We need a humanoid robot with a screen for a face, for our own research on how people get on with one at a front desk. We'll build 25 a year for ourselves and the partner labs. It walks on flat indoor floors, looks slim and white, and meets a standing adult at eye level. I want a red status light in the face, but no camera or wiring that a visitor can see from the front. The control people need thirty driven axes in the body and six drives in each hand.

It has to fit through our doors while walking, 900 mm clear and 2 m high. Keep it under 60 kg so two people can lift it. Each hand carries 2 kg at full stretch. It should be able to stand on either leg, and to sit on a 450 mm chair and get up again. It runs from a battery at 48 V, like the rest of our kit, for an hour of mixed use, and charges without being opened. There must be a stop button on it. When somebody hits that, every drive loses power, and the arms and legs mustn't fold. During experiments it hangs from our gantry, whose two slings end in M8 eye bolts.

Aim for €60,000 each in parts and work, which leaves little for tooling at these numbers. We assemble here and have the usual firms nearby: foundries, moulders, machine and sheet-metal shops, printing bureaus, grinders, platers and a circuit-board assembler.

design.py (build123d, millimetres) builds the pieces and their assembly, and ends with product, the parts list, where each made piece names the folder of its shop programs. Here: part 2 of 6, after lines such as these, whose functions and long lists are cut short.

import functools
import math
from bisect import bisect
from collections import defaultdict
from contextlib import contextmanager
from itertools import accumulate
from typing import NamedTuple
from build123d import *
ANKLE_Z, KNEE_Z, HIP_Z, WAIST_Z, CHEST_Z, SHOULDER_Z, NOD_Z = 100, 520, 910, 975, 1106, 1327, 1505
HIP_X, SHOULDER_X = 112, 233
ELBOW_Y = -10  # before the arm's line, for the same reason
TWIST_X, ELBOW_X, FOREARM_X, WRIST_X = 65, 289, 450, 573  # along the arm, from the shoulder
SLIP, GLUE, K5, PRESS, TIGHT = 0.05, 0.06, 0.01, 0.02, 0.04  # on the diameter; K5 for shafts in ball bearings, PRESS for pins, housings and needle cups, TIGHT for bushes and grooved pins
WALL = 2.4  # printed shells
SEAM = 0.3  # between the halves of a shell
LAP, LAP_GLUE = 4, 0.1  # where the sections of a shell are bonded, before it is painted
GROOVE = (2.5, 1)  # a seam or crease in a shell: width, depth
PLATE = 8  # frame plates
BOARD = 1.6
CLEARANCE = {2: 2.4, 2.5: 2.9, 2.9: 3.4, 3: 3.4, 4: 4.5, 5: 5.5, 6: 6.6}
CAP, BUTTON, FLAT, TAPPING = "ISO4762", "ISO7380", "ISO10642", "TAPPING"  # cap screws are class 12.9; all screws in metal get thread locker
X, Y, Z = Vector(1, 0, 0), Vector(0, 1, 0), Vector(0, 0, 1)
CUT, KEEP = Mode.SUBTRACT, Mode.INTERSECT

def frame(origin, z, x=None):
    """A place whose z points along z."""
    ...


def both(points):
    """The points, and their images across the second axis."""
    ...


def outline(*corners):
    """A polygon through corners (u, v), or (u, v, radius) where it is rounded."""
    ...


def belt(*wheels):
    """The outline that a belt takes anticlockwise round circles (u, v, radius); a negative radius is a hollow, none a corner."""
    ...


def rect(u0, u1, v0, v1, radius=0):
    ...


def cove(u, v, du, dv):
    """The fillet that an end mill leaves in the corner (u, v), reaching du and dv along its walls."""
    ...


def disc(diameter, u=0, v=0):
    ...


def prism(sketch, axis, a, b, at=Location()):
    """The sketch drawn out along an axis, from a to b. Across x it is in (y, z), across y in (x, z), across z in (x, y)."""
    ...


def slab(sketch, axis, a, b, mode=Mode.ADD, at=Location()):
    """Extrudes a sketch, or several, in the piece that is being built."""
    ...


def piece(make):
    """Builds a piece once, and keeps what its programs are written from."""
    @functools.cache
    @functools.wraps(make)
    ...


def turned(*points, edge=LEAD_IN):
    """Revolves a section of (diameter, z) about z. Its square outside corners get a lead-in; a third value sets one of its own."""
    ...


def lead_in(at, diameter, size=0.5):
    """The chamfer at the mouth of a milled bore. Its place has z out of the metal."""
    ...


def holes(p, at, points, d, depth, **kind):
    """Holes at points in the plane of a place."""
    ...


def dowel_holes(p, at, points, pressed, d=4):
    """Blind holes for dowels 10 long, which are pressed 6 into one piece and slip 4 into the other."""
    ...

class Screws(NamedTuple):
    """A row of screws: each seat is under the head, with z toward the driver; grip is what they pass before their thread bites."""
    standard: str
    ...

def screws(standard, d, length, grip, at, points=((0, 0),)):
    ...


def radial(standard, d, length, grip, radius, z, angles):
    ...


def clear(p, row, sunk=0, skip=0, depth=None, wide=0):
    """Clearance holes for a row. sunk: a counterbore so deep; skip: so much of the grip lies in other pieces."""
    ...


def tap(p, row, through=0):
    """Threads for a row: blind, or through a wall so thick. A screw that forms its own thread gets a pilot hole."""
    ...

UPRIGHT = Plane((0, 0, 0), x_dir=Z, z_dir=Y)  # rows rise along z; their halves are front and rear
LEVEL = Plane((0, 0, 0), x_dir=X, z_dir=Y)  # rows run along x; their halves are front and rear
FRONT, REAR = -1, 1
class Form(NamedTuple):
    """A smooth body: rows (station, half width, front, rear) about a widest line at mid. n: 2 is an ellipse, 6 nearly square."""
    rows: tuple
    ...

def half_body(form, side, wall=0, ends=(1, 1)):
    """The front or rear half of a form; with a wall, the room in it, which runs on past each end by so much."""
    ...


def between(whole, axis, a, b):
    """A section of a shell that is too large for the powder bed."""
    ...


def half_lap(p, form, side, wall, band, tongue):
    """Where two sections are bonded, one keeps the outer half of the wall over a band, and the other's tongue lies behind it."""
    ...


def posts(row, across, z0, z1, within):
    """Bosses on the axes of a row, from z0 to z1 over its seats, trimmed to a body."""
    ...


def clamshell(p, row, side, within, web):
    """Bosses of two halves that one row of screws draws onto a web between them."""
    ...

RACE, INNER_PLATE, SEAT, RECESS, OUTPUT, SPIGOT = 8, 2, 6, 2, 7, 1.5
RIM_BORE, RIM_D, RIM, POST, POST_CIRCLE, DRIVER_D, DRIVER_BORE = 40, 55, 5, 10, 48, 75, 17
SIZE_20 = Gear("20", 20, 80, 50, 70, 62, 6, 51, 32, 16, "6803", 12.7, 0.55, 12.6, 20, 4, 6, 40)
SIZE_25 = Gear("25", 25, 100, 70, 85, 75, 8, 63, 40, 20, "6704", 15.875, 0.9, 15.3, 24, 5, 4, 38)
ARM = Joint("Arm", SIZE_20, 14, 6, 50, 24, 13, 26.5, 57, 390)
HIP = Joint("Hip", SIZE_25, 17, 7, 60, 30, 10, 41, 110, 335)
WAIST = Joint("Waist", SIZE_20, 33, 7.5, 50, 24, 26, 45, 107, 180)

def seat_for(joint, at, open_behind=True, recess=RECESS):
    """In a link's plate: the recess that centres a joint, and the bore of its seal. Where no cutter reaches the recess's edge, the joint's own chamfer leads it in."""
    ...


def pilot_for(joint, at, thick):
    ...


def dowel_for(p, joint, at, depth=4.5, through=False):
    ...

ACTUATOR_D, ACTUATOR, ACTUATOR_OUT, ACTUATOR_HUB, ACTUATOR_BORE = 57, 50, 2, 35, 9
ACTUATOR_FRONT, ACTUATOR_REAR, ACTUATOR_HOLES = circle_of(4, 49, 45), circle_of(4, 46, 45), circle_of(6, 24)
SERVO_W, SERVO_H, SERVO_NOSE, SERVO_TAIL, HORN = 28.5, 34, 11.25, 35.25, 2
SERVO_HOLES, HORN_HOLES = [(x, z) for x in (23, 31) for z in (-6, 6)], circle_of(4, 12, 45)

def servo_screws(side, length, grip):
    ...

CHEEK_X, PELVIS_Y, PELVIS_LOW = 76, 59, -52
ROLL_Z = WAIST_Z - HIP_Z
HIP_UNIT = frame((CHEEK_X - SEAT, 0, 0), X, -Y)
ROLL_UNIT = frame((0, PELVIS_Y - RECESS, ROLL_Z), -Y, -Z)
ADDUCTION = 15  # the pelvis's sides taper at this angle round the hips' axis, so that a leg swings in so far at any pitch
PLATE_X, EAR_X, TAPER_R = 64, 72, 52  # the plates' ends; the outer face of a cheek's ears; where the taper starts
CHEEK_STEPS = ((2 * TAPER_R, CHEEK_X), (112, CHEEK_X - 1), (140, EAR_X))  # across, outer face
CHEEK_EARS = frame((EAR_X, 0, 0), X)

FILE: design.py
CHEEK_SCREWS = screws(CAP, 4, 12, 3.5, frame((PLATE_X + 3.5, 0, 0), X), both([(PELVIS_Y - PLATE / 2, z) for z in (-18, -3, 12)]))
CHEEK_DOWELS = both([(PELVIS_Y - PLATE / 2, z) for z in (-28, 22)])
POST_HALF, POST_Y, POST_LOW, POST_NECK, POST_LEDGE, POST_SEAT = 12, (-27, -16), -38, (-41.5, 37), 25, (14 - PRESS, 10)  # the waist's front bearing, an HK1010
POST_FACE, POST_DOWELS = frame((0, PLATE - PELVIS_Y, 0), -Y), [(0, 4), (0, -17)]
POST_SCREWS = screws(FLAT, 5, 16, PLATE, POST_FACE * Pos(0, 0, PLATE), [(0, 15), (0, -28)])
BUS_PLUG = (16, 6, 28)  # in a bus, between the leads of two units: width, thickness, length
LEG_PLUGS = {s: Pos(s * (BUS_PLUG[0] + 1) / 2, PELVIS_Y - PLATE - BUS_PLUG[1] / 2, -12) for s in (1, -1)}  # a finger reaches them through the rear plate's windows
PELVIS_COVER_LOW, PELVIS_COVER_Y, PELVIS_LIP, STEP_X, STEP_Z, HORN_X, HORN_Z = -58, 64, 33, 43.5, 55, 58, 72
HALF_TURN = Rot(0, 0, 180)


def pelvis_cover_screws(side):
    return screws(BUTTON, 4, 10, 3.5, frame((0, side * (PELVIS_Y - PLATE / 2), PELVIS_LOW - 3.5), -Z), both([(40, 0)]))


@piece
def make_pelvis_cheek():
    with BuildPart() as p:
        for across, face in CHEEK_STEPS:
            slab(disc(across), "x", PLATE_X, face)
        slab(belt((-56, -28, 5), (0, 0, TAPER_R), (56, -28, 5), (56, 22, 5), (0, 0, TAPER_R), (-56, 22, 5)), "x", PLATE_X, CHEEK_X, KEEP)
        seat_for(HIP, HIP_UNIT, recess=CHEEK_X - SEAT - PLATE_X)
        clear(p, SIZE_25.mount.at(HIP_UNIT))
        clear(p, CHEEK_SCREWS, CHEEK_X - PLATE_X - CHEEK_SCREWS.grip)
        holes(p, CHEEK_EARS, CHEEK_DOWELS, 4 + PRESS, EAR_X - PLATE_X, ream=True)
    return p.part


def cheek_dowels(turn, side):
    """Those of one cheek that go into the front or the rear plate."""
    return [(u, v) for u, v in CHEEK_DOWELS if (turn * CHEEK_EARS * Pos(u, v)).position.Y * side > 0]


def pelvis_plate_holes(p, side):
    for place in (Location(), HALF_TURN):
        row = CHEEK_SCREWS.at(place)
        tap(p, row._replace(seats=tuple(s for s in row.seats if s.position.Y * side > 0)))
        holes(p, place * frame((PLATE_X, 0, 0), X), cheek_dowels(place, side), 4 - PRESS, 9, through=False, ream=True)
    tap(p, pelvis_cover_screws(side))


@piece
def make_pelvis_front_plate():
    """It has no windows, since the waist post twists it."""
    with BuildPart() as p:
        slab(rect(-PLATE_X, PLATE_X, PELVIS_LOW, 27), "y", -PELVIS_Y, PLATE - PELVIS_Y)
        pelvis_plate_holes(p, FRONT)
        clear(p, POST_SCREWS)
        dowel_holes(p, POST_FACE * Rot(0, 180, 0), POST_DOWELS, False, 5)
    return p.part


@piece
def make_waist_post():
    """It reaches from the front plate over the hips' drivers, and up into the column's skirt."""
    (front, back), (neck_y, neck_z), (seat, deep), face, top = POST_Y, POST_NECK, POST_SEAT, PLATE - PELVIS_Y, ROLL_Z + POST_HALF
    with BuildPart() as p:
        slab(outline((face, POST_LOW), (face + 17, POST_LOW), (face + 17, 0), (back, 0), (back, top), (front, top), (front, neck_z, 4), (neck_y, neck_z, 2), (neck_y, POST_LEDGE, 4), (face, POST_LEDGE)), "x", -POST_HALF, POST_HALF)
        slab(disc(DRIVER_D + 3), "x", -POST_HALF, POST_HALF, CUT)
        slab(outline(*both([(POST_HALF, POST_LOW), (POST_HALF, top, POST_HALF)])), "y", face, back, KEEP)
        slab(disc(seat, 0, ROLL_Z), "y", back - deep, back, CUT)
        slab(disc(WAIST_PIN[0] + 1.5, 0, ROLL_Z), "y", front, back, CUT)
        lead_in(frame((0, back, ROLL_Z), Y), seat)
        tap(p, POST_SCREWS)
        dowel_holes(p, POST_FACE, POST_DOWELS, True, 5)
    return p.part


@piece
def make_pelvis_rear_plate():
    with BuildPart() as p:
        slab(outline(*both([(PLATE_X, PELVIS_LOW), (PLATE_X, 27), (42.5, 27, 2.5), (42.5, ROLL_Z + 42.5, 42.5)])), "y", PELVIS_Y - PLATE, PELVIS_Y)
        slab([rect(a, b, -34, 8, 8) for a, b in ((-50, -6), (6, 50))], "y", PELVIS_Y - PLATE, PELVIS_Y, CUT)
        seat_for(WAIST, ROLL_UNIT)
        clear(p, SIZE_20.mount.at(ROLL_UNIT))
        pelvis_plate_holes(p, REAR)
    return p.part


@piece
def make_pelvis_cover(side):
    """A U with a raised cheek over each hip, and a step inside each cheek."""
    y, low, out = PELVIS_COVER_Y, PELVIS_COVER_LOW, CHEEK_X + 2.1

    def side_view(top, inset=0):
        return belt((14 - y, low + 14, 14 - inset), (y - 14, low + 14, 14 - inset), (y - 8, PELVIS_LIP - 8, 8 - inset), (0, top - 54, 54 - inset), (8 - y, PELVIS_LIP - 8, 8 - inset))

    def taper(inset):
        x, rim = out - inset, 2 * TAPER_R
        corners = both([(x, 0), (x, TAPER_R), (x - (rim - TAPER_R) * math.tan(math.radians(ADDUCTION)), rim)])
        return Solid.revolve(outline(*corners), 360, Axis.X)

    with BuildPart() as room:
        slab(outline((-61.5, -52.5, 4), (61.5, -52.5, 4), (61.5, 28, 3), (-61.5, 28, 3)), "x", -CHEEK_X - 0.3, CHEEK_X + 0.3)
        for s in (1, -1):
            slab(belt((55.5, 22, 6), (0, HORN_Z - 54, 51.6), (-55.5, 22, 6)), "x", s * (HORN_X + 2), s * (CHEEK_X + 0.3))
        add(taper(1.7), mode=KEEP)
    with BuildPart() as p:
        slab(outline((-y, low, 14), (y, low, 14), (y, PELVIS_LIP, 8), (-y, PELVIS_LIP, 8)), "x", -STEP_X, STEP_X)
        for s in (1, -1):
            slab(side_view(STEP_Z), "x", s * STEP_X, s * HORN_X)
            slab(side_view(HORN_Z), "x", s * HORN_X, s * out)
        slab(outline(*both([(out, low, 7), (out, HORN_Z + 5)])), "y", -y, y, KEEP)
        add(taper(0), mode=KEEP)
        add(room.part, mode=CUT)
        slab(outline((-50, low + WALL, 2), (50, low + WALL, 2), (50, 0), (-50, 0)), "x", -70, 70, CUT)
        slab(belt((55.5, 22, 6), (0, 0, STEP_Z - 2), (-55.5, 22, 6)), "x", -HORN_X - 2, HORN_X + 2, CUT)
        slab(rect(-STEP_X, STEP_X, -42, 61.5), "z", 20, HORN_Z, CUT)  # for the column
        slab(disc(SIZE_20.outside + 2, 0, ROLL_Z), "y", 50, y + 1, CUT)
        slab(disc(SIZE_25.hub + 2), "x", -out - 1, out + 1, CUT)
        slab(rect(-100, 100, -side * 100, side * SEAM / 2), "z", low - 1, HORN_Z + 1, CUT)
        row = pelvis_cover_screws(side)
        for seat in row.seats:
            slab(disc(7.5), "z", -row.grip, -row.grip + 1, at=seat)
        clear(p, row, 3)
    return p.part


# ================================================================ waist: z = 0 on the roll axis
COLUMN_D, COLUMN_BORE, COLUMN_TOP = 80, 72, CHEST_Z - 1 - WAIST_Z
FOOT_FACE, FOOT_PLUG, FOOT_PLUG_D = PELVIS_Y - RECESS - OUTPUT, (38, 78), 68
ROLL_OUT = Pos(0, 0, -ROLL_Z) * ROLL_UNIT
YAW_UNIT = frame((0, 0, CHEST_Z + SEAT), -Z)
COLUMN_SCREWS = [radial(FLAT, 5, 14, (COLUMN_D - FOOT_PLUG_D) / 2 - 0.5, COLUMN_D / 2 - 0.5, z, (0, 35, 145, 180)) for z in (FOOT_PLUG[0] + 10, FOOT_PLUG[1] - 8)]
COLUMN_TOP_SCREWS = SIZE_25.output(14, 6)
FOOT_HALF, GUSSET_T, GUSSET_LOW, FOOT_LEG, FOOT_NOSE, FOOT_WAY_D = 27, 5, 8, (-15, -3), 13, 24  # the front leg: from, to; its radius round the pin
WAIST_PIN = (10, FOOT_LEG[1] - POST_Y[0])  # 82 before the joint's bearing, so that the hips' 220 N m is 2.7 kN on each


@piece
def make_waist_foot():
    """A box on two legs: the rear one is screwed to the roll joint, and the front one's pin runs in the waist post."""
    half, (front, back), rear, top, row = FOOT_HALF, FOOT_LEG, FOOT_FACE - PLATE, FOOT_PLUG[0], SIZE_20.output(12, 4).at(ROLL_OUT)
    with BuildPart() as p:
        slab(outline((front, GUSSET_LOW), (rear, GUSSET_LOW, 4), (rear, -half), (FOOT_FACE, -half), (FOOT_FACE, top), (front, top)), "x", -half, half)
        slab(outline(*both([(half, -half, half), (half, top)])), "y", front, FOOT_FACE, KEEP)
        slab(outline(*both([(FOOT_NOSE, -FOOT_NOSE, FOOT_NOSE), (FOOT_NOSE, GUSSET_LOW, 4), (half, GUSSET_LOW), (half, top)])), "y", front, back)
        slab(rect(GUSSET_T - half, half - GUSSET_T, back, rear, 7.5), "z", -half, top - PLATE, CUT)
        slab(disc(FOOT_PLUG_D - SLIP), "z", *FOOT_PLUG)
        slab(disc(FOOT_WAY_D, 0, back + FOOT_WAY_D / 2 + 1), "z", top - PLATE, top + 4, CUT)
        slab(disc(FOOT_PLUG_D - 20), "z", top + 4, FOOT_PLUG[1], CUT)
        pilot_for(WAIST, ROLL_OUT, PLATE)
        for seat in row.seats:  # the driver reaches the upper two through the front leg
            clear(p, row._replace(seats=(seat,)), seat.position.Y - front if seat.position.Z > GUSSET_LOW else PLATE - row.grip)
        dowel_for(p, WAIST, ROLL_OUT, PLATE, True)
        holes(p, frame((0, back, 0), Y), [(0, 0)], WAIST_PIN[0] - PRESS, back - front, ream=True)  # reamed through the pilot, in line with it
        for row in COLUMN_SCREWS:
            tap(p, row, 10.2)
    return p.part


@piece
def make_waist_column():
    """The shoulder in its bore sits on the foot's plug."""
    top, low, unit = COLUMN_TOP, 0.5 - FOOT_HALF, Pos(0, 0, -WAIST_Z) * YAW_UNIT
    with BuildPart() as p:
        turned((COLUMN_BORE, low), (COLUMN_D, low), (COLUMN_D, top), (SIZE_25.pilot + SLIP, top), (SIZE_25.pilot + SLIP, top - 6, 0), (FOOT_PLUG_D - 4, top - 6),
               (FOOT_PLUG_D - 4, FOOT_PLUG[1], 0.2), (FOOT_PLUG_D, FOOT_PLUG[1]), (FOOT_PLUG_D, FOOT_PLUG[0] + 1, 1), (COLUMN_BORE, FOOT_PLUG[0] + 1))
        slab(belt((0, 0, FOOT_HALF), *both([(42, 9), (42, top)])), "y", -COLUMN_D, COLUMN_D, KEEP)  # the skirt clears the hip joints and the post as it rolls
        slab(outline((-27.5, low - 1), (27.5, low - 1), (27.5, FOOT_PLUG[0] + 3.5, 3.5), (-27.5, FOOT_PLUG[0] + 3.5, 3.5)).moved(Pos(0, -0.5)), "y", 10, COLUMN_D, CUT)
        for row in COLUMN_SCREWS:
            clear(p, row, 0.5, depth=row.grip + 0.3)
        holes(p, Pos(0, 0, top), [tuple((unit * s).position)[:2] for s in COLUMN_TOP_SCREWS.seats], CLEARANCE[5], 6)
        dowel_for(p, HIP, unit, 6, True)
    return p.part


# ================================================================ chest: in the robot's own frame
CHEST = Form(((1115, 98, -68, 68), (1150, 119, -84, 80), (1193, 143, -100, 92), (1235, 157, -110, 98), (1272, 165.5, -115, 101), (1327, 172, -110, 101), (1375, 174, -98, 95), (1400, 172.5, -88, 87), (1420, 169, -77, 77)), 4.5, UPRIGHT, count=16)
BASE_HALF, WEB_Y, SIDE_X, DECK_Z, RECESS_X, RECESS_Y = 107, 59, 159, 1370, 72, 52  # all but the base plate and the neck recess
WEB_T = 7.94
WEB_IN = WEB_Y - WEB_T
RECESS_Z, SPEAKER_Z, STOP_Z, FAN_X, FAN_Z = DECK_Z + 4.5, 1272, 1356, 112, 1322
PITCH_UNIT = frame((SIDE_X - SEAT - SHOULDER_X, 0, 0), X, Z)  # from the shoulder's centre
BAY = (101, 1186, 1272)  # the pack's window in the webs: half width, sill, lintel
TRAY_T, TRAY_Z, PACK = 1.52, 1188, (95, -58, 62, 76)  # the pack: half width, front, rear, height
TRAY_LIP, TRAY_WALL = (70, 17), (PACK[0] + 2, 45, 20)  # half length, drop; place, half length, height
BASE_SCREWS = screws(FLAT, 5, 20, PLATE, frame((0, 0, CHEST_Z), -Z), [(x, s * (WEB_Y - WEB_T / 2)) for x in (-50, 0, 50) for s in (1, -1)])
CHEST_FRONT_SCREWS = screws(TAPPING, 2.9, 16, PLATE, frame((0, 0, CHEST_Z), -Z), both([(84, 30)]))
COLLAR_T, CREASE = 1.52, ((38, 1134), (66, 1124))  # the dark floor of the neck recess; the creases over the base plate
CHEST_TOP_SCREWS = screws(BUTTON, 4, 12, RECESS_Z - DECK_Z + COLLAR_T, Pos(0, 0, RECESS_Z + COLLAR_T), both([(56, -30)]))
PANEL_Y, SWITCH_X, SWITCH_Z = 100, 50, 1225
PANEL = {"Stop button": (0, STOP_Z), "Power button": (SWITCH_X, SWITCH_Z), "Charge socket": (-SWITCH_X, SWITCH_Z)}  # in the back
LIFT_X, LIFT_TOP, LIFT_PAD, LIFT_BEAM = 120, 1406, 20, 14  # an M8 eye on each shoulder, whose slings pass the head
LIFT_SCREWS = screws(CAP, 5, 20, 9, Pos(0, 0, DECK_Z + 9), [(0, s * (WEB_Y - WEB_T / 2)) for s in (1, -1)])  # from a bridge's middle
NECK_UNIT = Pos(0, 0, DECK_Z - PLATE - ACTUATOR)
NECK_MOUNT_SCREWS = screws(CAP, 3, 10, 4.5, Pos(0, 0, DECK_Z - PLATE + 4.5), ACTUATOR_FRONT)
POWER_BOARD, STANDOFF = (170, 62, 1310), 5  # width, height, middle
POWER_HOLES = both([(POWER_BOARD[0] / 2 - 4, POWER_BOARD[1] / 2 - 4), (POWER_BOARD[0] / 2 - 4, 4 - POWER_BOARD[1] / 2), (26, 3)])  # the middle pair takes the push on a fuse
PLUG_ROW = 21.6  # Micro-Fit 3.0 sockets along both long edges: x of pin 1, upper or lower edge, ways
POWER_PLUGS = {"J2": (-39.5, -1, 8), "J3": (48.5, -1, 8), "J4": (-51.5, 1, 8), "J5": (42.5, 1, 8), "J6": (28.5, -1, 8), "J7": (-5.5, 1, 8), "J8": (-32, 1, 6), "J9": (13, 1, 16), "J10": (-17.5, 1, 4), "J13": (66, -1, 2)}
POWER_PLACE = frame((0, WEB_Y + STANDOFF, POWER_BOARD[2]), Y, -X)
POWER_SCREWS = screws(BUTTON, 3, 12, STANDOFF + BOARD, POWER_PLACE * Pos(0, 0, BOARD), POWER_HOLES)
FAN_SCREWS = screws(CAP, 3, 16, 10, Pos(0, 0, 10), [(16, 16), (-16, -16)])
UNITS = {  # boxes with two ears: length, width, height; where each stands on a web
    "Motion computer": ((100, 56, 26), frame((0, -WEB_Y, 1330), -Y)),
    "Speaker": ((70, 26, 22), frame((0, -WEB_Y, 1287), -Y)),
    "Converter 24 V": ((58, 36, 14), frame((-40, WEB_IN, 1297), -Y)),
    "Converter 12 V": ((58, 36, 14), frame((40, WEB_IN, 1297), -Y)),
    "Inertial unit": ((24, 24, 12), frame((0, -WEB_IN, 1290), Y)),
    "Brake resistor": ((50, 16, 16), frame((-120, WEB_Y, 1283), Y)),
}
EAR = 3


def on_web(side, out=0):
    """A place on a web's outer face, with (u, v) along x and z."""
    return lambda x, z: frame((x, side * (WEB_Y + out), z), Y * side)


def web_screws(side, points, standard=FLAT, d=4, length=16, grip=WEB_T, out=0):
    return Screws(standard, d, length, grip, tuple(on_web(side, out)(x, z) for x, z in both(points)))


def side_screws(side):
    return web_screws(side, [(SIDE_X - PLATE / 2, SHOULDER_Z + dz) for dz in (-33, 0, 33)])


def deck_screws(side):
    return web_screws(side, [(36, DECK_Z - PLATE / 2)])


def tray_screws(side):
    return web_screws(side, [(55, BAY[1] - 8)], BUTTON, 3, 8, TRAY_T, TRAY_T)


def ear_screws(length):
    return screws(CAP, 3, 8, EAR, Pos(0, 0, EAR), both([(length / 2 + 4.5, 0)]))


CHEST_REAR_SCREWS = web_screws(REAR, [(72, 1156), (138, 1358)], CAP, 4, 12, 5, 5)
PACK_SCREWS = web_screws(REAR, [(BAY[0] + 9, 1232)], CAP, 4, 10, EAR, EAR)


def on_side(row, side):
    return row._replace(seats=tuple(s for s in row.seats if s.position.Y * side > 0))


@piece
def make_chest_base():
    with BuildPart() as p:
        slab(rect(-BASE_HALF, BASE_HALF, -68, 68, 34), "z", CHEST_Z, CHEST_Z + PLATE)
        seat_for(HIP, YAW_UNIT)
        clear(p, SIZE_25.mount.at(YAW_UNIT))
        clear(p, BASE_SCREWS)
        clear(p, CHEST_FRONT_SCREWS)
    return p.part


@piece
def make_chest_web(side):
    y0, y1 = side * WEB_IN, side * WEB_Y
    with BuildPart() as p:
        slab(outline(*both([(66, CHEST_Z + PLATE), (66, 1136, 8), (126, 1186, 10), (142, 1272, 8), (SIDE_X, 1284, 3), (SIDE_X, DECK_Z, 3), (48, DECK_Z, 8), (43, DECK_Z + 2)])), "y", y0, y1)
        slab([rect(-BAY[0], BAY[0], *BAY[1:], 6), *(rect(s * 8, s * 56, 1138, 1168, 8) for s in (1, -1))], "y", y0, y1, CUT)
        if side == REAR:
            slab([*(disc(36, s * FAN_X, FAN_Z) for s in (1, -1)), rect(-55, 55, 1322, 1358, 6)], "y", y0, y1, CUT)
        else:
            slab([*(rect(s * 68, s * 140, 1292, 1350, 8) for s in (1, -1)), rect(-42, 42, 1310, 1352, 8)], "y", y0, y1, CUT)
        clear(p, side_screws(side))
        clear(p, deck_screws(side))
        tap(p, on_side(BASE_SCREWS, side))
        tap(p, tray_screws(side), WEB_T)
        for s in (1, -1):
            tap(p, on_side(LIFT_SCREWS.at(Pos(s * LIFT_X, 0, 0)), side))
        for size, place in UNITS.values():
            if place.position.Y * side > 0:
                tap(p, ear_screws(size[0]).at(place), WEB_T)
        if side == REAR:
            for row in (CHEST_REAR_SCREWS, PACK_SCREWS, POWER_SCREWS, *(FAN_SCREWS.at(on_web(REAR)(s * FAN_X, FAN_Z)) for s in (1, -1))):
                tap(p, row, WEB_T)
    return p.part


@piece
def make_chest_side():
    """The seat of a shoulder's pitch joint."""
    unit = Pos(SHOULDER_X, 0, SHOULDER_Z) * PITCH_UNIT
    with BuildPart() as p:
        slab(rect(-WEB_IN, WEB_IN, SHOULDER_Z - 43, SHOULDER_Z + 43), "x", SIDE_X - PLATE, SIDE_X)
        seat_for(ARM, unit)
        clear(p, SIZE_20.mount.at(unit))
        for side in (FRONT, REAR):
            row = side_screws(side)
            tap(p, row._replace(seats=row.seats[:3], length=15))
    return p.part


@piece
def make_chest_deck():
    with BuildPart() as p:
        slab(rect(-70, 70, -WEB_IN, WEB_IN), "z", DECK_Z - PLATE, DECK_Z)
        slab(disc(39), "z", DECK_Z - PLATE, DECK_Z, CUT)
        clear(p, NECK_MOUNT_SCREWS, PLATE - NECK_MOUNT_SCREWS.grip)
        tap(p, CHEST_TOP_SCREWS, PLATE)
        for side in (FRONT, REAR):
            tap(p, deck_screws(side))
    return p.part


@piece
def make_lifting_bridge():
    """Lies across both webs. The eye's collar seats on its pad, which stands in an opening of the shell."""
    end = WEB_Y - WEB_T / 2
    with BuildPart() as p:
        slab(belt((0, -end, 6.5), (0, 0, LIFT_PAD / 2), (0, end, 6.5), (0, 0, LIFT_PAD / 2)), "z", DECK_Z, DECK_Z + LIFT_BEAM)
        slab(disc(LIFT_PAD), "z", DECK_Z + LIFT_BEAM, LIFT_TOP)
        clear(p, LIFT_SCREWS, LIFT_BEAM - LIFT_SCREWS.grip)
        tap(p, screws(CAP, 8, 13, 0, Pos(0, 0, LIFT_TOP)))  # for a DIN 580 eye
    return p.part


@piece
def make_neck_collar():
    with BuildPart() as p:
        slab(rect(0.6 - RECESS_X, RECESS_X - 0.6, -95, RECESS_Y - 0.6, 2), "z", RECESS_Z, RECESS_Z + COLLAR_T)
        slab(disc(NECK_D + 3), "z", RECESS_Z, RECESS_Z + COLLAR_T, CUT)
        clear(p, CHEST_TOP_SCREWS, depth=COLLAR_T)
    return p.part


def chest_roof(drop):
    return outline(*both([(200, 1100), (200, 1397 - drop), (RECESS_X, 1413.5 - drop)]))


@piece
def make_chest_shell(side):
    whole = half_body(CHEST, side)
    with BuildPart() as room:
        add(half_body(CHEST, side, WALL))
        slab(chest_roof(WALL), "y", -130, 130, KEEP)
        slab(rect(-RECESS_X - WALL, RECESS_X + WALL, -130, RECESS_Y + WALL), "z", RECESS_Z - WALL, 1430, CUT)
    with BuildPart() as p:
        add(whole)
        slab(chest_roof(0), "y", -130, 130, KEEP)
        slab(rect(-RECESS_X, RECESS_X, -130, RECESS_Y), "z", RECESS_Z, 1430, CUT)
        add(room.part, mode=CUT)
        slab(disc(NECK_D + 3), "z", DECK_Z, RECESS_Z + 1, CUT)
        slab(disc(68, 0, SHOULDER_Z), "x", -200, 200, CUT)
        slab([disc(LIFT_PAD + 1.5, s * LIFT_X) for s in (1, -1)], "z", DECK_Z, 1430, CUT)
        if side == FRONT:
            for s in (1, -1):
                add(prism(belt(*((s * x, z, GROOVE[0] / 2) for x, z in CREASE)), "y", -130, -40).cut(half_body(CHEST, side, GROOVE[1])).solids(), mode=CUT)
            slab(rect(-16, 16, SPEAKER_Z - 2.5, SPEAKER_Z + 2.5, 2.4), "y", -130, -90, CUT)
            for x, _ in both([(84, 0)]):
                add(prism(rect(x - math.copysign(5, x), x + math.copysign(40, x), -35, -25), "z", CHEST_Z + PLATE, CHEST_Z + 24).intersect(whole).solids())
                slab(disc(9, x, -30), "z", CHEST_Z + PLATE, CHEST_Z + 12)
            for seat in CHEST_TOP_SCREWS.seats:
                slab(disc(12), "z", -CHEST_TOP_SCREWS.grip, -COLLAR_T - 1, at=seat)
            tap(p, CHEST_FRONT_SCREWS)
            clear(p, CHEST_TOP_SCREWS, skip=COLLAR_T)
        else:
            posts(CHEST_REAR_SCREWS, 12, -CHEST_REAR_SCREWS.grip, 80, whole)
            slab([disc(30, x, z) for x, z in PANEL.values()], "y", PANEL_Y - 7, PANEL_Y)
            slab([disc(16.3, x, z) for x, z in PANEL.values()], "y", PANEL_Y - 10, PANEL_Y, CUT)
            slab([rect(s * FAN_X - 16, s * FAN_X + 16, z - 1.6, z + 1.6, 1.5) for s in (1, -1) for z in range(FAN_Z - 14, FAN_Z + 15, 7)], "y", 75, 110, CUT)  # vents
            clear(p, CHEST_REAR_SCREWS, 60)
    return p.part


@piece
def make_battery_tray():
    t, (lip_half, drop), (wall, wall_half, high) = TRAY_T, TRAY_LIP, TRAY_WALL
    with BuildPart() as p:
        slab(outline(*both([(WEB_Y, TRAY_Z - drop), (WEB_Y + t, TRAY_Z - drop), (WEB_Y + t, TRAY_Z + t, 2 * t)]), (-WEB_Y, TRAY_Z, t), (WEB_Y, TRAY_Z, t)), "x", -lip_half, lip_half)
        slab(outline(*both([(wall, TRAY_Z + high), (wall + t, TRAY_Z + high), (wall + t, TRAY_Z, 2 * t)]), (-wall, TRAY_Z + t, t), (wall, TRAY_Z + t, t)), "y", -wall_half, wall_half)
        for side in (FRONT, REAR):
            clear(p, tray_screws(side))
    return p.part


@piece
def make_battery_pack():
    """The two ears are part of its case; no screw comes near a cell."""
    half, front, rear, high = PACK
    with BuildPart() as p:
        slab(rect(-half, half, TRAY_Z + TRAY_T, TRAY_Z + TRAY_T + high, 4), "y", front, rear)
        slab(rect(-BAY[0] - 16, BAY[0] + 16, 1222, 1242, 6), "y", WEB_Y, WEB_Y + EAR)
        clear(p, PACK_SCREWS)
    return p.part


@piece
def make_unit(length, width, height):
    with BuildPart() as p:
        slab(rect(-length / 2, length / 2, -width / 2, width / 2, 3), "z", 0, height)
        slab(rect(-length / 2 - 9, length / 2 + 9, -5, 5, 3), "z", 0, EAR)
        clear(p, ear_screws(length))
    return p.part


@piece
def make_fan():
    with BuildPart() as p:
        slab(rect(-20, 20, -20, 20, 3), "z", 0, 10)
        slab(disc(37), "z", 0, 10, CUT)
        slab(disc(20), "z", 0, 9)
        for turn in range(0, 360, 72):
            slab(rect(8, 19.2, -2, 2), "z", 0, 8, at=Rot(0, 0, turn))
        clear(p, FAN_SCREWS)
    return p.part


@piece
def make_stop_button():
    with BuildPart() as p:
        turned((0, -26), (15.8, -26), (15.8, -12), (16, -12), (16, 0), (22, 0), (22, 3), (14, 3), (14, 8), (30, 8), (30, 12), (22, 16), (0, 16), edge=0)
    return p.part


@piece
def make_panel_fitting(socket):
    with BuildPart() as p:
        face = [(12.5, 2), (12.5, -8), (0, -8)] if socket else [(13, 2), (13, 3), (0, 3)]
        turned((0, -20), (15.8, -20), (15.8, -12), (16, -12), (16, 0), (19, 0), (19, 2), *face, edge=0)
    return p.part


@piece
def make_chest_section(side, place):
    # each shell is sintered as a middle (0) and two flanks (1, -1), then bonded, filled and painted
    x = RECESS_X if side == FRONT else RECESS_X + 10.3
    with BuildPart() as p:
        add(between(make_chest_shell(side), "x", *{-1: (-200, -x), 0: (-x, x), 1: (x, 200)}[place]))
        for s in (place,) if place else (1, -1):
            play = 0.3 * abs(place)
            half_lap(p, CHEST, side, WALL, prism(rect(s * (x - LAP + play), s * x, -130, 130), "z", CHEST_Z + 30 + play, DECK_Z - 5 - play), tongue=bool(place))
    return p.part


@piece
def make_power_board():
    with BuildPart() as p:
        slab(rect(-POWER_BOARD[0] / 2, POWER_BOARD[0] / 2, -POWER_BOARD[1] / 2, POWER_BOARD[1] / 2), "z", 0, BOARD)
        slab([disc(3.2, u, v) for u, v in POWER_HOLES], "z", 0, BOARD, CUT)
        pegs = {2: [0], 4: [1.5], 6: [3], 8: [2.15, 6.85], 16: [2.15, 18.85]}
        slab([disc(3, x + edge * u, edge * (PLUG_ROW + 4.32)) for x, edge, ways in POWER_PLUGS.values() for u in pegs[ways]], "z", 0, BOARD, CUT)
    return p.part


# ================================================================ neck and head: in the robot's own frame
NECK_D, NECK_BORE, NECK_TOP, NECK_PLUG = 70, 64, 1472, 12
NECK_FACE = DECK_Z - PLATE + ACTUATOR_OUT
NECK_SCREWS = screws(CAP, 3, 16, 11, Pos(0, 0, NECK_FACE + 11), ACTUATOR_HOLES)
NECK_PLUG_SCREWS = radial(FLAT, 3, 8, 2.7, NECK_D / 2 - 0.3, NECK_TOP - NECK_PLUG / 2, (10, 65, 115, 170))
NOD_UNIT = frame((-ACTUATOR / 2, 0, NOD_Z), X)
NOD_MOUNT_SCREWS = screws(CAP, 3, 12, 6, NOD_UNIT * frame((0, 0, -6), -Z), ACTUATOR_REAR)
NOD_SCREWS = screws(CAP, 3, 10, 4.5, NOD_UNIT * Pos(0, 0, ACTUATOR + ACTUATOR_OUT + 4.5), ACTUATOR_HOLES)
HEAD_MID, CARRIER_T, MICROPHONE_Z = -45, 3.04, 1716
HEAD = Form(((1491, 83, -77, 70), (1502, 88.5, -81, 77), (1520, 93.5, -84, 84), (1548, 97.5, -85.5, 90), (1600, 99, -86, 95), (1700, 99, -86, 95), (1742, 98.5, -85, 86), (1764, 93, -81, 70), (1780, 79, -73, 46),
             (1791, 55, -63, 10), (1796.5, 24, -54, -22)), 3.2, UPRIGHT, HEAD_MID, 26)
CHIN = (82, -73, 72, 1467, 1492)  # half width, front, rear, underside, top
FACE_X, FACE_LOW, FACE_TOP, EYE, EYE_D = 74, 1499, 1778, (-61, 1732), 20
PANE, PANE_GLUE = 1.7, 0.2
CARRIER_Y = (HEAD_MID - CARRIER_T / 2, HEAD_MID + CARRIER_T / 2)
HEAD_SCREWS = Screws(TAPPING, 2.9, 16, 4 + CARRIER_T, tuple(frame((x, CARRIER_Y[1] + 4, z), Y) for x, z in both([(86, 1570), (86, 1720)])))
BRACKET_X = ACTUATOR / 2 + ACTUATOR_OUT
CARRIER_SCREWS = Screws(BUTTON, 4, 12, CARRIER_T, tuple(frame((BRACKET_X + PLATE / 2, CARRIER_Y[0], z), -Y) for z in (1528, 1552, 1576)))
DISPLAY = (71.5, 1501, 1730, -66, -59)  # a 10.1 inch panel of 143 x 229: half width, lower and upper edge, face, back
CAMERA, CAMERA_Z = (90, 25, 25), 1748  # a stereo camera, which looks through the smoked window over the display
LENS_Y, LAMP_T = -73.5, 3
DISPLAY_SCREWS = Screws(BUTTON, 3, 8, CARRIER_T, tuple(frame((x, CARRIER_Y[1], z), Y) for x, z in both([(58, 1530), (58, 1696)])))
CAMERA_SCREWS = Screws(BUTTON, 3, 8, CARRIER_T, tuple(frame((x, CARRIER_Y[1], CAMERA_Z), Y) for x in (-22.5, 22.5)))
HEAD_BOND = (CHIN[3] + HEAD.rows[-1][0]) / 2
HEAD_PINS = {FRONT: both([(93, -54)]), REAR: both([(94, -36), (53, 86)])}  # across the bond line, where the powder bed leaves no room for a lap
HEAD_UNITS = {"Media computer": ((85, 56, 20), frame((0, CARRIER_Y[1], 1645), Y)), "Microphone array": ((50, 16, 8), frame((0, CARRIER_Y[1], MICROPHONE_Z), Y))}


@piece
def make_neck_column():
    floor = NECK_FACE + NECK_SCREWS.grip
    with BuildPart() as p:
        turned((14 + SLIP, NECK_FACE), (ACTUATOR_HUB + 2, NECK_FACE), (ACTUATOR_HUB + 2, DECK_Z + 1), (NECK_D, DECK_Z + 1), (NECK_D, NECK_TOP), (NECK_BORE, NECK_TOP), (NECK_BORE, floor), (14 + SLIP, floor, 0))
        holes(p, frame((0, 0, NECK_FACE), -Z), ACTUATOR_HOLES, CLEARANCE[3], NECK_SCREWS.grip)
        clear(p, NECK_PLUG_SCREWS, 0.3, depth=3)
    return p.part


@piece
def make_neck_bracket():
    face = -ACTUATOR / 2
    with BuildPart() as p:
        slab(disc(NECK_BORE - SLIP), "z", NECK_TOP - NECK_PLUG, NECK_TOP)
        slab(belt((0, 0, NECK_D / 2), (face - 6, 26), (face - 6, -26)), "z", NECK_TOP, NECK_TOP + 4)
        slab(outline((-26, NECK_TOP + 4), (26, NECK_TOP + 4), (26, NOD_Z + 26, 26), (-26, NOD_Z + 26, 26)), "x", face - 6, face)
        slab(rect(-16, 20, -20, 20, 12), "z", NECK_TOP - NECK_PLUG, NECK_TOP + 4, CUT)
        slab(disc(14 + SLIP, 0, NOD_Z), "x", face - 6, face, CUT)
        clear(p, NOD_MOUNT_SCREWS)
        tap(p, NECK_PLUG_SCREWS)
    return p.part


@piece
def make_head_bracket():
    with BuildPart() as p:
        slab(belt((0, NOD_Z, 20), (-28, 1579, 5), (CARRIER_Y[1], 1584), (CARRIER_Y[1], 1520)), "x", BRACKET_X, BRACKET_X + PLATE)
        slab([disc(14 + SLIP, 0, NOD_Z), disc(20, -16, 1540)], "x", BRACKET_X, BRACKET_X + PLATE, CUT)
        clear(p, NOD_SCREWS, PLATE - NOD_SCREWS.grip)
        tap(p, CARRIER_SCREWS)
    return p.part


@piece
def make_head_carrier():
    with BuildPart() as p:
        slab(outline(*both([(66, 1518, 6), (92, 1558, 6), (92, 1734, 6), (72, 1760, 6)])), "y", *CARRIER_Y)
        slab([rect(-72, 16, 1545, 1620, 8), rect(44, 74, 1545, 1620, 8), rect(-36, 36, 1632, 1700, 8), *(rect(s * 56, s * 80, 1630, 1684, 8) for s in (1, -1))], "y", *CARRIER_Y, CUT)
        clear(p, HEAD_SCREWS, skip=4)
        for row in (CARRIER_SCREWS, DISPLAY_SCREWS, CAMERA_SCREWS):
            clear(p, row)
        for size, place in HEAD_UNITS.values():
            tap(p, ear_screws(size[0]).at(place), CARRIER_T)
    return p.part


def chin_plan(inset):
    half, front, rear = CHIN[:3]
    return outline((inset - half, front + inset, 24 - inset), (half - inset, front + inset, 24 - inset), (half - 4 - inset, rear - inset, 56 - inset), (inset + 4 - half, rear - inset, 56 - inset))


def face_outline():
    return belt((FACE_X - 12, FACE_LOW + 10, 10), (FACE_X - 30, 1560, 30), (FACE_X - 16, FACE_TOP - 24, 16), (0, FACE_TOP - 300, 300), (16 - FACE_X, FACE_TOP - 24, 16), (30 - FACE_X, 1560, 30), (12 - FACE_X, FACE_LOW + 10, 10))


@piece
def make_head_shell(side):
    whole, keep = half_body(HEAD, side), rect(-120, 120, HEAD_MID + side * SEAM / 2, side * 130)
    with BuildPart() as chin:
        slab(chin_plan(0), "z", *CHIN[3:])
        fillet(chin.edges().group_by(Axis.Z)[0], 3)
        slab(keep, "z", CHIN[3] - 1, CHIN[4] + 1, KEEP)
    with BuildPart() as p:
        add(whole)
        add(chin.part)
        add(half_body(HEAD, side, WALL, (-WALL, -WALL)).intersect(prism(rect(-120, 120, -130, 130), "z", CHIN[3], FACE_TOP + 10)).solids(), mode=CUT)
        slab(chin_plan(WALL + 2), "z", CHIN[3] + WALL, CHIN[4] + 3, CUT)
        slab(outline(*both([(NECK_D / 2 + 1.5, -64, 18), (NECK_D / 2 + 1.5, 64, NECK_D / 2)])), "z", CHIN[3] - 1, CHIN[3] + WALL + 1, CUT)  # the head nods over the column
        if side == FRONT:
            slab(face_outline(), "y", -100, HEAD_MID - 6, CUT)
        else:
            slab([rect(-24, 24, z - 1.6, z + 1.6, 1.5) for z in range(1620, 1670, 8)], "y", 70, 110, CUT)  # vents
            slab([disc(3, x, z) for x, z in both([(6, MICROPHONE_Z), (18, MICROPHONE_Z)])], "y", 60, 110, CUT)  # for the microphones
        clamshell(p, HEAD_SCREWS, side, whole, CARRIER_T)
    return p.part

@piece
def make_head_section(side, upper):
    # each shell is sintered in two, then pinned, bonded, filled and painted
    way = 1 if upper else -1
    with BuildPart() as p:
        add(between(make_head_shell(side), "z", HEAD_BOND, HEAD_BOND + way * 300))
        for u, v in HEAD_PINS[side]:
            add(prism(disc(7, u, v), "z", HEAD_BOND, HEAD_BOND + way * 7).intersect(half_body(HEAD, side)).solids())
        holes(p, frame((0, 0, HEAD_BOND), Z * -way), [(u, v * -way) for u, v in HEAD_PINS[side]], 2.2, 5.2, through=False)
    return p.part


@piece
def make_face_window():
    with BuildPart() as p:
        add(half_body(HEAD, FRONT, WALL + PANE_GLUE, (-WALL, -WALL)))
        add(half_body(HEAD, FRONT, WALL + PANE_GLUE + PANE, (-WALL + 0.5, -WALL - PANE)), mode=CUT)
        slab(rect(-FACE_X - 5, FACE_X + 5, FACE_LOW - 3.5, FACE_TOP + 4), "y", -100, HEAD_MID - 8.5, KEEP)
        holes(p, frame((EYE[0], -90, EYE[1]), -Y), [(0, 0)], EYE_D, 20)
    return p.part


@piece
def make_eye_lens():
    """The red cover of the status lamp."""
    with BuildPart() as p:
        turned((0, 0), (EYE_D - GLUE, 0), (EYE_D - GLUE, 7), (14, 8.5), (6, 9.3), (0, 9.3), edge=0)
    return p.part


@piece
def make_display():
    half, low, top, face, back = DISPLAY
    with BuildPart() as p:
        slab(rect(-half, half, low, top, 3), "y", face, back)
        for seat in DISPLAY_SCREWS.seats:
            slab(disc(8), "z", back - CARRIER_Y[1], -CARRIER_T, at=seat)
        tap(p, DISPLAY_SCREWS)
    return p.part


@piece
def make_camera():
    width, height, depth = CAMERA
    with BuildPart() as p:
        slab(rect(-width / 2, width / 2, CAMERA_Z - height / 2, CAMERA_Z + height / 2, 10), "y", CARRIER_Y[0] - depth, CARRIER_Y[0])
        slab([disc(9, x, CAMERA_Z) for x in (-32, -18, 32)], "y", CARRIER_Y[0] - depth, CARRIER_Y[0] - depth + 0.5, CUT)
        tap(p, CAMERA_SCREWS)
    return p.part


# ================================================================ arm: from the shoulder's centre, x outward
DRUM_D, DRUM_BORE, DRUM_Y, STUB_D, STUB_X = 108, 103, (-50, 35.5), 64, (-59, -43)
ROLL_SEAT_Y = 35
SHOULDER_UNIT = frame((0, ROLL_SEAT_Y - SEAT, 0), Y, -X)
TWIST_UNIT = frame((TWIST_X + SEAT, 0, 0), -X, -Y)
ELBOW_UNIT = frame((ELBOW_X, ELBOW_Y, 27), Z, -X)
STUB_SCREWS = SIZE_20.output(20, 12).at(PITCH_UNIT)
DRUM_SCREWS = radial(FLAT, 3, 8, 2.3, DRUM_D / 2 - 0.2, -31, (0, 90, 270)).at(Rot(90, 0, 0))
CAP_D, CAP_X = 102, TWIST_X - 1
SHOULDER_CAP_SCREWS = screws(TAPPING, 2.9, 13, 5, frame((CAP_X - 3, 0, 0), X), [(0, 35), (0, -35)])
TUBE_D, TUBE_BORE, TUBE_END, PLUG = 87, 81, 153, 10
TUBE_SCREWS = radial(FLAT, 4, 10, 2.7, TUBE_D / 2 - 0.3, TUBE_END - PLUG / 2, range(30, 360, 60)).at(frame((0, 0, 0), X))
ARM_PANEL = (200, 28)  # the seam before each elbow: where it starts, half its height
WEB, ELBOW_RING, FOLD = 6, 43, 25  # FOLD: half the angle that is left between the shells of a bent elbow
UPPER_ARM = Form(((TWIST_X + 0.8, 51, -51, 51), (120, 51, -51, 51), (190, 49.5, -49.5, 49.5), (ELBOW_X - 27, 46.5, -46.5, 46.5)), 2.3, LEVEL, count=6)
FOREARM = Form(((ELBOW_X + 27, 46.5, -46.5, 46.5), (370, 49.5, -49.5, 49.5), (420, 51.5, -51.5, 51.5), (FOREARM_X - 1.2, 52.5, -52.5, 52.5)), 2.3, LEVEL, count=6)
FOREARM_FACE = FOREARM_X - ACTUATOR_OUT - ACTUATOR
FOREARM_UNIT, FOREARM_WAY = frame((FOREARM_FACE, 0, 0), X), (14, 24)  # the way to its bore: across, deep
FOREARM_MOUNT_SCREWS = screws(CAP, 3, 12, 6, FOREARM_UNIT * frame((0, 0, -6), -Z), ACTUATOR_REAR)
ELBOW_SCREWS = SIZE_20.output(10, 3).at(ELBOW_UNIT)


def shell_screws(points, web=WEB):
    return Screws(TAPPING, 2.9, 19, web + 4, tuple(frame((x, web / 2 + 4, z), Y) for x, z in points))


UPPER_ARM_SCREWS = shell_screws([(TUBE_END + 12, 14), (TUBE_END + 12, -14), (205, 0)])
FOREARM_SCREWS = shell_screws([(FOREARM_FACE - 16, 14), (FOREARM_FACE - 16, -14), (362, 0)])


@piece
def make_shoulder_yoke():
    """The stub on the pitch joint, and the seat of the roll joint."""
    half, face = STUB_D / 2, PITCH_UNIT.position.X + OUTPUT
    with BuildPart() as p:
        slab(disc(STUB_D), "x", face, STUB_X[0])
        slab(outline((-half, -half, half), (ROLL_SEAT_Y, -half), (ROLL_SEAT_Y, half), (-half, half, half)), "x", *STUB_X)
        r = DRUM_BORE / 2 - 0.1
        neck = -math.sqrt((r + 3.3) ** 2 - (half + 3.3) ** 2)
        slab(belt((0, 0, r), (neck, half + 3.3, -3.3), (STUB_X[0], half), (STUB_X[0], -half), (neck, -half - 3.3, -3.3)), "y", ROLL_SEAT_Y - PLATE, ROLL_SEAT_Y)
        slab(rect(STUB_X[0] + 6, STUB_X[1] + 8, -4.5, 4.5, 4.4), "y", -half - 2, 0, CUT)  # cable way
        seat_for(ARM, SHOULDER_UNIT, open_behind=False)
        pilot_for(ARM, PITCH_UNIT, STUB_X[1] - face)
        clear(p, STUB_SCREWS, STUB_X[1] - face - STUB_SCREWS.grip, wide=8.5)
        clear(p, SIZE_20.mount.at(SHOULDER_UNIT))
        dowel_for(p, ARM, PITCH_UNIT)
        tap(p, DRUM_SCREWS)
    return p.part


DRUM_PLACE = Rot(90, 0, 0)


@piece
def make_shoulder_drum():
    """Its z points to the front."""
    front, rear, half = -DRUM_Y[0], -DRUM_Y[1], STUB_D / 2 + 1
    with BuildPart() as p:
        turned((0, front), (DRUM_D, front, 2), (DRUM_D, rear), (DRUM_BORE, rear), (DRUM_BORE, front - 2), (0, front - 2))
        slab(outline((-half, rear - 1), (half, rear - 1), (half, half, half), (-half, half, half)), "x", -DRUM_D, -30, CUT)
        clear(p, DRUM_SCREWS.seen_from(DRUM_PLACE), 0.2, depth=2.5)
    return p.part


@piece
def make_arm_bracket():
    y = ROLL_SEAT_Y + 1
    with BuildPart() as p:
        slab(outline((-27, -27, 27), (CAP_X, -27), (CAP_X, 27), (-27, 27, 27)), "y", y, y + PLATE)
        slab(belt((0, 0, 41), (y + PLATE, -27), (y + PLATE, 27)), "x", CAP_X - PLATE, CAP_X)
        slab(rect(0, CAP_X - PLATE, -3.5, 3.5), "y", y + 2, y + PLATE, CUT)  # cable way
        slab(rect(CAP_X - PLATE - 16, CAP_X - 1.5, -4.5, 4.5, 4.4), "y", 0, y + PLATE, CUT)
        pilot_for(ARM, SHOULDER_UNIT, PLATE)
        pilot_for(ARM, TWIST_UNIT, PLATE)
        for unit in (SHOULDER_UNIT, TWIST_UNIT):
            clear(p, SIZE_20.output(12, 4).at(unit), 4)
            dowel_for(p, ARM, unit, PLATE, True)
        clear(p, SHOULDER_CAP_SCREWS, 3)
    return p.part


@piece
def make_shoulder_cap(hand):
    """White saddle between the drum and the seam; its upper horn reaches over the drum. hand: 1 left, -1 right."""
    with BuildPart() as p:
        slab(disc(CAP_D), "x", 10, CAP_X)
        slab(outline((17, hand * 60), (17, hand * 20), (44, hand * -20), (44, hand * -60), (80, hand * -60), (80, hand * 60)), "y", -60, 60, KEEP)
        slab(disc(DRUM_D + 2.5), "y", -60, 60, CUT)
        slab(belt((0, 0, 41.3), (55, -27.3), (55, 27.3)), "x", CAP_X - PLATE, CAP_X, CUT)
        slab(rect(ROLL_SEAT_Y + 0.5, 60, -27.5, 27.5), "x", 10, CAP_X, CUT)
        slab(rect(-36, 60, -26, 26), "x", 10, CAP_X, CUT)
        tap(p, SHOULDER_CAP_SCREWS)
    return p.part


@piece
def make_arm_tube():
    """In the twist joint's frame."""
    end = TWIST_X + SEAT - TUBE_END
    with BuildPart() as p:
        turned((SIZE_20.hub + 8, SEAT), (TUBE_D, SEAT), (TUBE_D, end), (TUBE_BORE, end), (TUBE_BORE, -RECESS), (SIZE_20.outside + SLIP, -RECESS), (SIZE_20.outside + SLIP, 0), (SIZE_20.hub + 8, 0))
        clear(p, SIZE_20.mount)
        clear(p, TUBE_SCREWS.seen_from(TWIST_UNIT), 0.3, depth=3)
    return p.part


@piece
def make_elbow_bracket():
    low, top, r = ELBOW_UNIT.position.Z - RECESS, ELBOW_UNIT.position.Z + SEAT, ELBOW_RING

    def hollow(y):
        return (ELBOW_X - math.sqrt((r + 6) ** 2 - (y - ELBOW_Y) ** 2), y, -6)

    with BuildPart() as p:
        slab(disc(TUBE_BORE - SLIP), "x", TUBE_END - PLUG, TUBE_END)
        slab(belt((TUBE_END, -22), hollow(-28), (ELBOW_X, ELBOW_Y, r), hollow(28), (TUBE_END, 22)), "z", low, top)
        slab(outline((TUBE_END, -30), (TUBE_END + 20, -30, 6), (215, -6, 8), (238, low), (TUBE_END, low)), "y", -WEB / 2, WEB / 2)
        slab(cove(TUBE_END, low, 6, -6), "y", -22, 22)
        slab(disc(22, 19, 0), "x", TUBE_END - PLUG, TUBE_END, CUT)  # cable way
        slab(disc(22, -19, 0), "x", TUBE_END - PLUG, TUBE_END, CUT)
        seat_for(ARM, ELBOW_UNIT)
        clear(p, SIZE_20.mount.at(ELBOW_UNIT))
        tap(p, TUBE_SCREWS)
        clear(p, UPPER_ARM_SCREWS, skip=4)
    return p.part


@piece
def make_forearm_bracket():
    low, face = ELBOW_UNIT.position.Z + OUTPUT, FOREARM_FACE - 6
    top, sides = low + 7, (ELBOW_Y - 3.5, ELBOW_Y + 4)
    with BuildPart() as p:
        slab(belt((ELBOW_X, ELBOW_Y, 27), (ELBOW_X + math.sqrt(33 ** 2 - 18 ** 2), -28, -6), (FOREARM_FACE, -22), (FOREARM_FACE, 17)), "z", low, top)
        slab(belt((0, 0, 29), (17, low), (-22, low)), "x", face, FOREARM_FACE)
        slab(outline((face, -26), (face, low + 1), (326, low + 1), (326, low), (338, low, 6), (354, -8, 8), (face - 16, -26, 6)), "y", -WEB / 2, WEB / 2)
        slab(cove(face, low, -6, -6), "y", -22, 17)
        slab(rect(ELBOW_X, ELBOW_X + 60, *sides, 3.4), "z", low + 2, top, CUT)  # way for two cables
        slab(rect(ELBOW_X + 45, ELBOW_X + 70, *sides, 3.4), "z", low, top, CUT)
        slab(disc(FOREARM_WAY[0]), "x", FOREARM_FACE - FOREARM_WAY[1], FOREARM_FACE, CUT)  # the hand's cable passes web and plate into the actuator's bore
        slab(belt((0, 0, FOREARM_WAY[0] / 2), (-12, 0, 5)), "x", face, FOREARM_FACE, CUT)  # the actuator's own plug
        pilot_for(ARM, ELBOW_UNIT, 7)
        clear(p, ELBOW_SCREWS, 4)
        dowel_for(p, ARM, ELBOW_UNIT, 7, True)
        clear(p, FOREARM_MOUNT_SCREWS)
        clear(p, FOREARM_SCREWS, skip=4)
    return p.part


def elbow_scoop(way, inset):
    """What the crook of the elbow takes off a shell; way: toward the shell from the elbow."""
    y = ELBOW_Y + 1.2 + inset
    return prism(outline((ELBOW_X, y), (ELBOW_X + way * 110, y - 110 * math.tan(math.radians(FOLD))), (ELBOW_X, -80)), "z", -60, 60)


@piece
def make_arm_shell(form, side):
    way, row = (-1, UPPER_ARM_SCREWS) if form == UPPER_ARM else (1, FOREARM_SCREWS)
    whole, room = half_body(form, side), half_body(form, side, 2)
    if side == FRONT:  # scooped so that the elbow folds
        whole, room = whole.cut(elbow_scoop(way, 0)).solid(), room.cut(elbow_scoop(way, 2.2)).solid()
    with BuildPart() as p:
        add(whole)
        add(room, mode=CUT)
        slab(disc(2 * ELBOW_RING + 2.5, ELBOW_X, ELBOW_Y), "z", -60, 60, CUT)
        if (form, side) == (UPPER_ARM, FRONT):
            (x, half), (wide, deep) = ARM_PANEL, GROOVE
            seam = outline((ELBOW_X, -half), (x, -half, 3), (x, half, 3), (ELBOW_X, half), (ELBOW_X, half - wide), (x + wide, half - wide, 3 - wide), (x + wide, wide - half, 3 - wide), (ELBOW_X, wide - half))
            add(prism(seam, "y", -60, -15).cut(half_body(form, side, deep).cut(elbow_scoop(way, deep)).solid()).solids(), mode=CUT)
        clamshell(p, row, side, whole, WEB)
    return p.part


# ================================================================ wrist and hand: from the wrist's centre, palm down
SLEEVE = (FOREARM_X - WRIST_X + 1.2, -3, 51, 49)  # from, to, radius at each end
WRIST_FACE, FORK_Y, FORK_T, CRANK, CRANK_X = FOREARM_X - WRIST_X, 33, 4, 22, -62
WRIST_SCREWS = screws(CAP, 3, 12, 7, frame((WRIST_FACE + 7, 0, 0), X), ACTUATOR_HOLES)
WRIST_FLOOR = (-SERVO_W / 2 - 5, -SERVO_W / 2)
PITCH_SERVO = frame((CRANK_X, -4, 0), -Y, -X)
PITCH_SERVO_SCREWS = servo_screws(1, 8, 5).at(PITCH_SERVO)
HORN_FACE = SERVO_H / 2 + HORN
CRANK_SCREWS = screws(FLAT, 2, 6, 4, PITCH_SERVO * Pos(0, 0, HORN_FACE + 4), HORN_HOLES)
GIMBAL_Y, GIMBAL_T, GIMBAL_BOSS = 27, 3.5, (12, FORK_Y - 0.2)  # the bosses reach to the fork: across, face
TRUNNION, WRIST_BUSH_D = (6, 8, 5, 6), 8  # a shoulder screw, sunk in its boss so that the shoulder takes the bending: shoulder, its length, thread, its length
TRUNNION_Y = FORK_Y + FORK_T + 0.1 - TRUNNION[1]
GIMBAL_SCREWS = [screws(FLAT, 2, 5, GIMBAL_T - 0.4, frame((0, 0, s * (HORN_FACE + GIMBAL_T - 0.4)), Z * s), HORN_HOLES) for s in (1, -1)]
SLEEVE_SCREWS = screws(CAP, 3, 20, 14, frame((0, 0, WRIST_FLOOR[0] - 18), -Z), [(-106, 0), (-52, 0)])
KNUCKLE, PHALANX, FINGERTIP, FINGER_W, FINGER_H = (95, 2), 45, 42, 20.6, 24
FINGER_Y = (-33, -11, 11, 33)
FINGER_BACK = (0, 0, 0, 6)  # the little finger stands back
THUMB_ROOT, THUMB_OFFSET, THUMB = (46, 35, -13), (23, -7), 68


@piece
def make_wrist_frame():
    out, low = FORK_Y + FORK_T, WRIST_FLOOR[0]
    with BuildPart() as p:
        slab(outline((WRIST_FACE, low), (-44, low), (-20, -7, 12), (7, -7, 7), (7, 7, 7), (-84, 7, 12), (WRIST_FACE + 7, 19), (WRIST_FACE, 19)), "y", -out, out)
        slab(rect(WRIST_FACE + 7, 20, -FORK_Y, FORK_Y, 5), "z", WRIST_FLOOR[1], 20, CUT)
        slab(rect(-44, 20, -FORK_Y, FORK_Y, 5), "z", low, 20, CUT)
        slab(disc(14 + SLIP), "x", WRIST_FACE, WRIST_FACE + 7, CUT)
        slab([disc(11, seat.position.X) for seat in SLEEVE_SCREWS.seats], "z", low - 4, low)
        clear(p, WRIST_SCREWS)
        clear(p, PITCH_SERVO_SCREWS)
        tap(p, SLEEVE_SCREWS, 9)
        holes(p, frame((0, out, 0), Y), [(0, 0)], WRIST_BUSH_D - PRESS, 2 * out, ream=True)
    return p.part


@piece
def make_wrist_sleeve():
    a, b, ra, rb = SLEEVE
    with BuildPart() as solid:
        revolve(Face(Wire.make_polygon([(a, 0, 0), (a, 0, ra - 1), (a + 1, 0, ra), (b - 2, 0, rb), (b, 0, rb - 2), (b, 0, 0)])), Axis.X)
    with BuildPart() as p:
        add(solid.part)
        revolve(Face(Wire.make_polygon([(a, 0, 0), (a, 0, ra - 2.2), (b - 2.4, 0, rb - 2), (b - 2.4, 0, 45), (b, 0, 45), (b, 0, 0)])), Axis.X, mode=CUT)
        posts(SLEEVE_SCREWS, 10, -SLEEVE_SCREWS.grip, 30, solid.part)
        clear(p, SLEEVE_SCREWS, 20)
    return p.part


@piece
def make_wrist_gimbal():
    high, (boss, face), (shoulder, _, thread, threaded) = HORN_FACE + GIMBAL_T, GIMBAL_BOSS, TRUNNION
    lug = [(10 - GIMBAL_Y, high, 2.5), (10 - GIMBAL_Y, CRANK + 5, 2), (-GIMBAL_Y, CRANK + 5, 2)]  # for the link's pin
    with BuildPart() as p:
        slab(outline((-GIMBAL_Y, -high, 4), (GIMBAL_Y, -high, 4), (GIMBAL_Y, high, 4), *lug), "x", -7.5, 6.5)
        slab(disc(boss), "y", -face, face)
        slab(rect(5 - GIMBAL_Y, GIMBAL_Y - 5, -HORN_FACE, HORN_FACE, 2), "x", -8, 8, CUT)
        for s in (1, -1):
            slab(disc(shoulder), "y", s * TRUNNION_Y, s * face, CUT)
        for row in GIMBAL_SCREWS:
            clear(p, row, 0.4)
        for s in (1, -1):
            tap(p, screws(CAP, thread, threaded, 0, frame((0, s * TRUNNION_Y, 0), Y * s)), TRUNNION_Y + 5 - GIMBAL_Y)
        tap(p, screws(CAP, 4, 4, 0, frame((0, -GIMBAL_Y, CRANK), -Y)))
    return p.part


@piece
def make_wrist_crank():
    """In its servo's frame."""
    with BuildPart() as p:
        slab(belt((0, 0, 9.5), (0, -CRANK, 4.5)), "z", HORN_FACE, HORN_FACE + 4)
        clear(p, CRANK_SCREWS.seen_from(PITCH_SERVO))
        tap(p, screws(CAP, 4, 4, 0, Pos(0, -CRANK, HORN_FACE + 4)), 4)
    return p.part


def waisted(length, width, eye, blend):
    neck, y = math.sqrt((eye / 2 + blend) ** 2 - (width / 2 + blend) ** 2), width / 2 + blend
    return belt((0, 0, eye / 2), (neck, -y, -blend), (length - neck, -y, -blend), (length, 0, eye / 2), (length - neck, y, -blend), (neck, y, -blend))
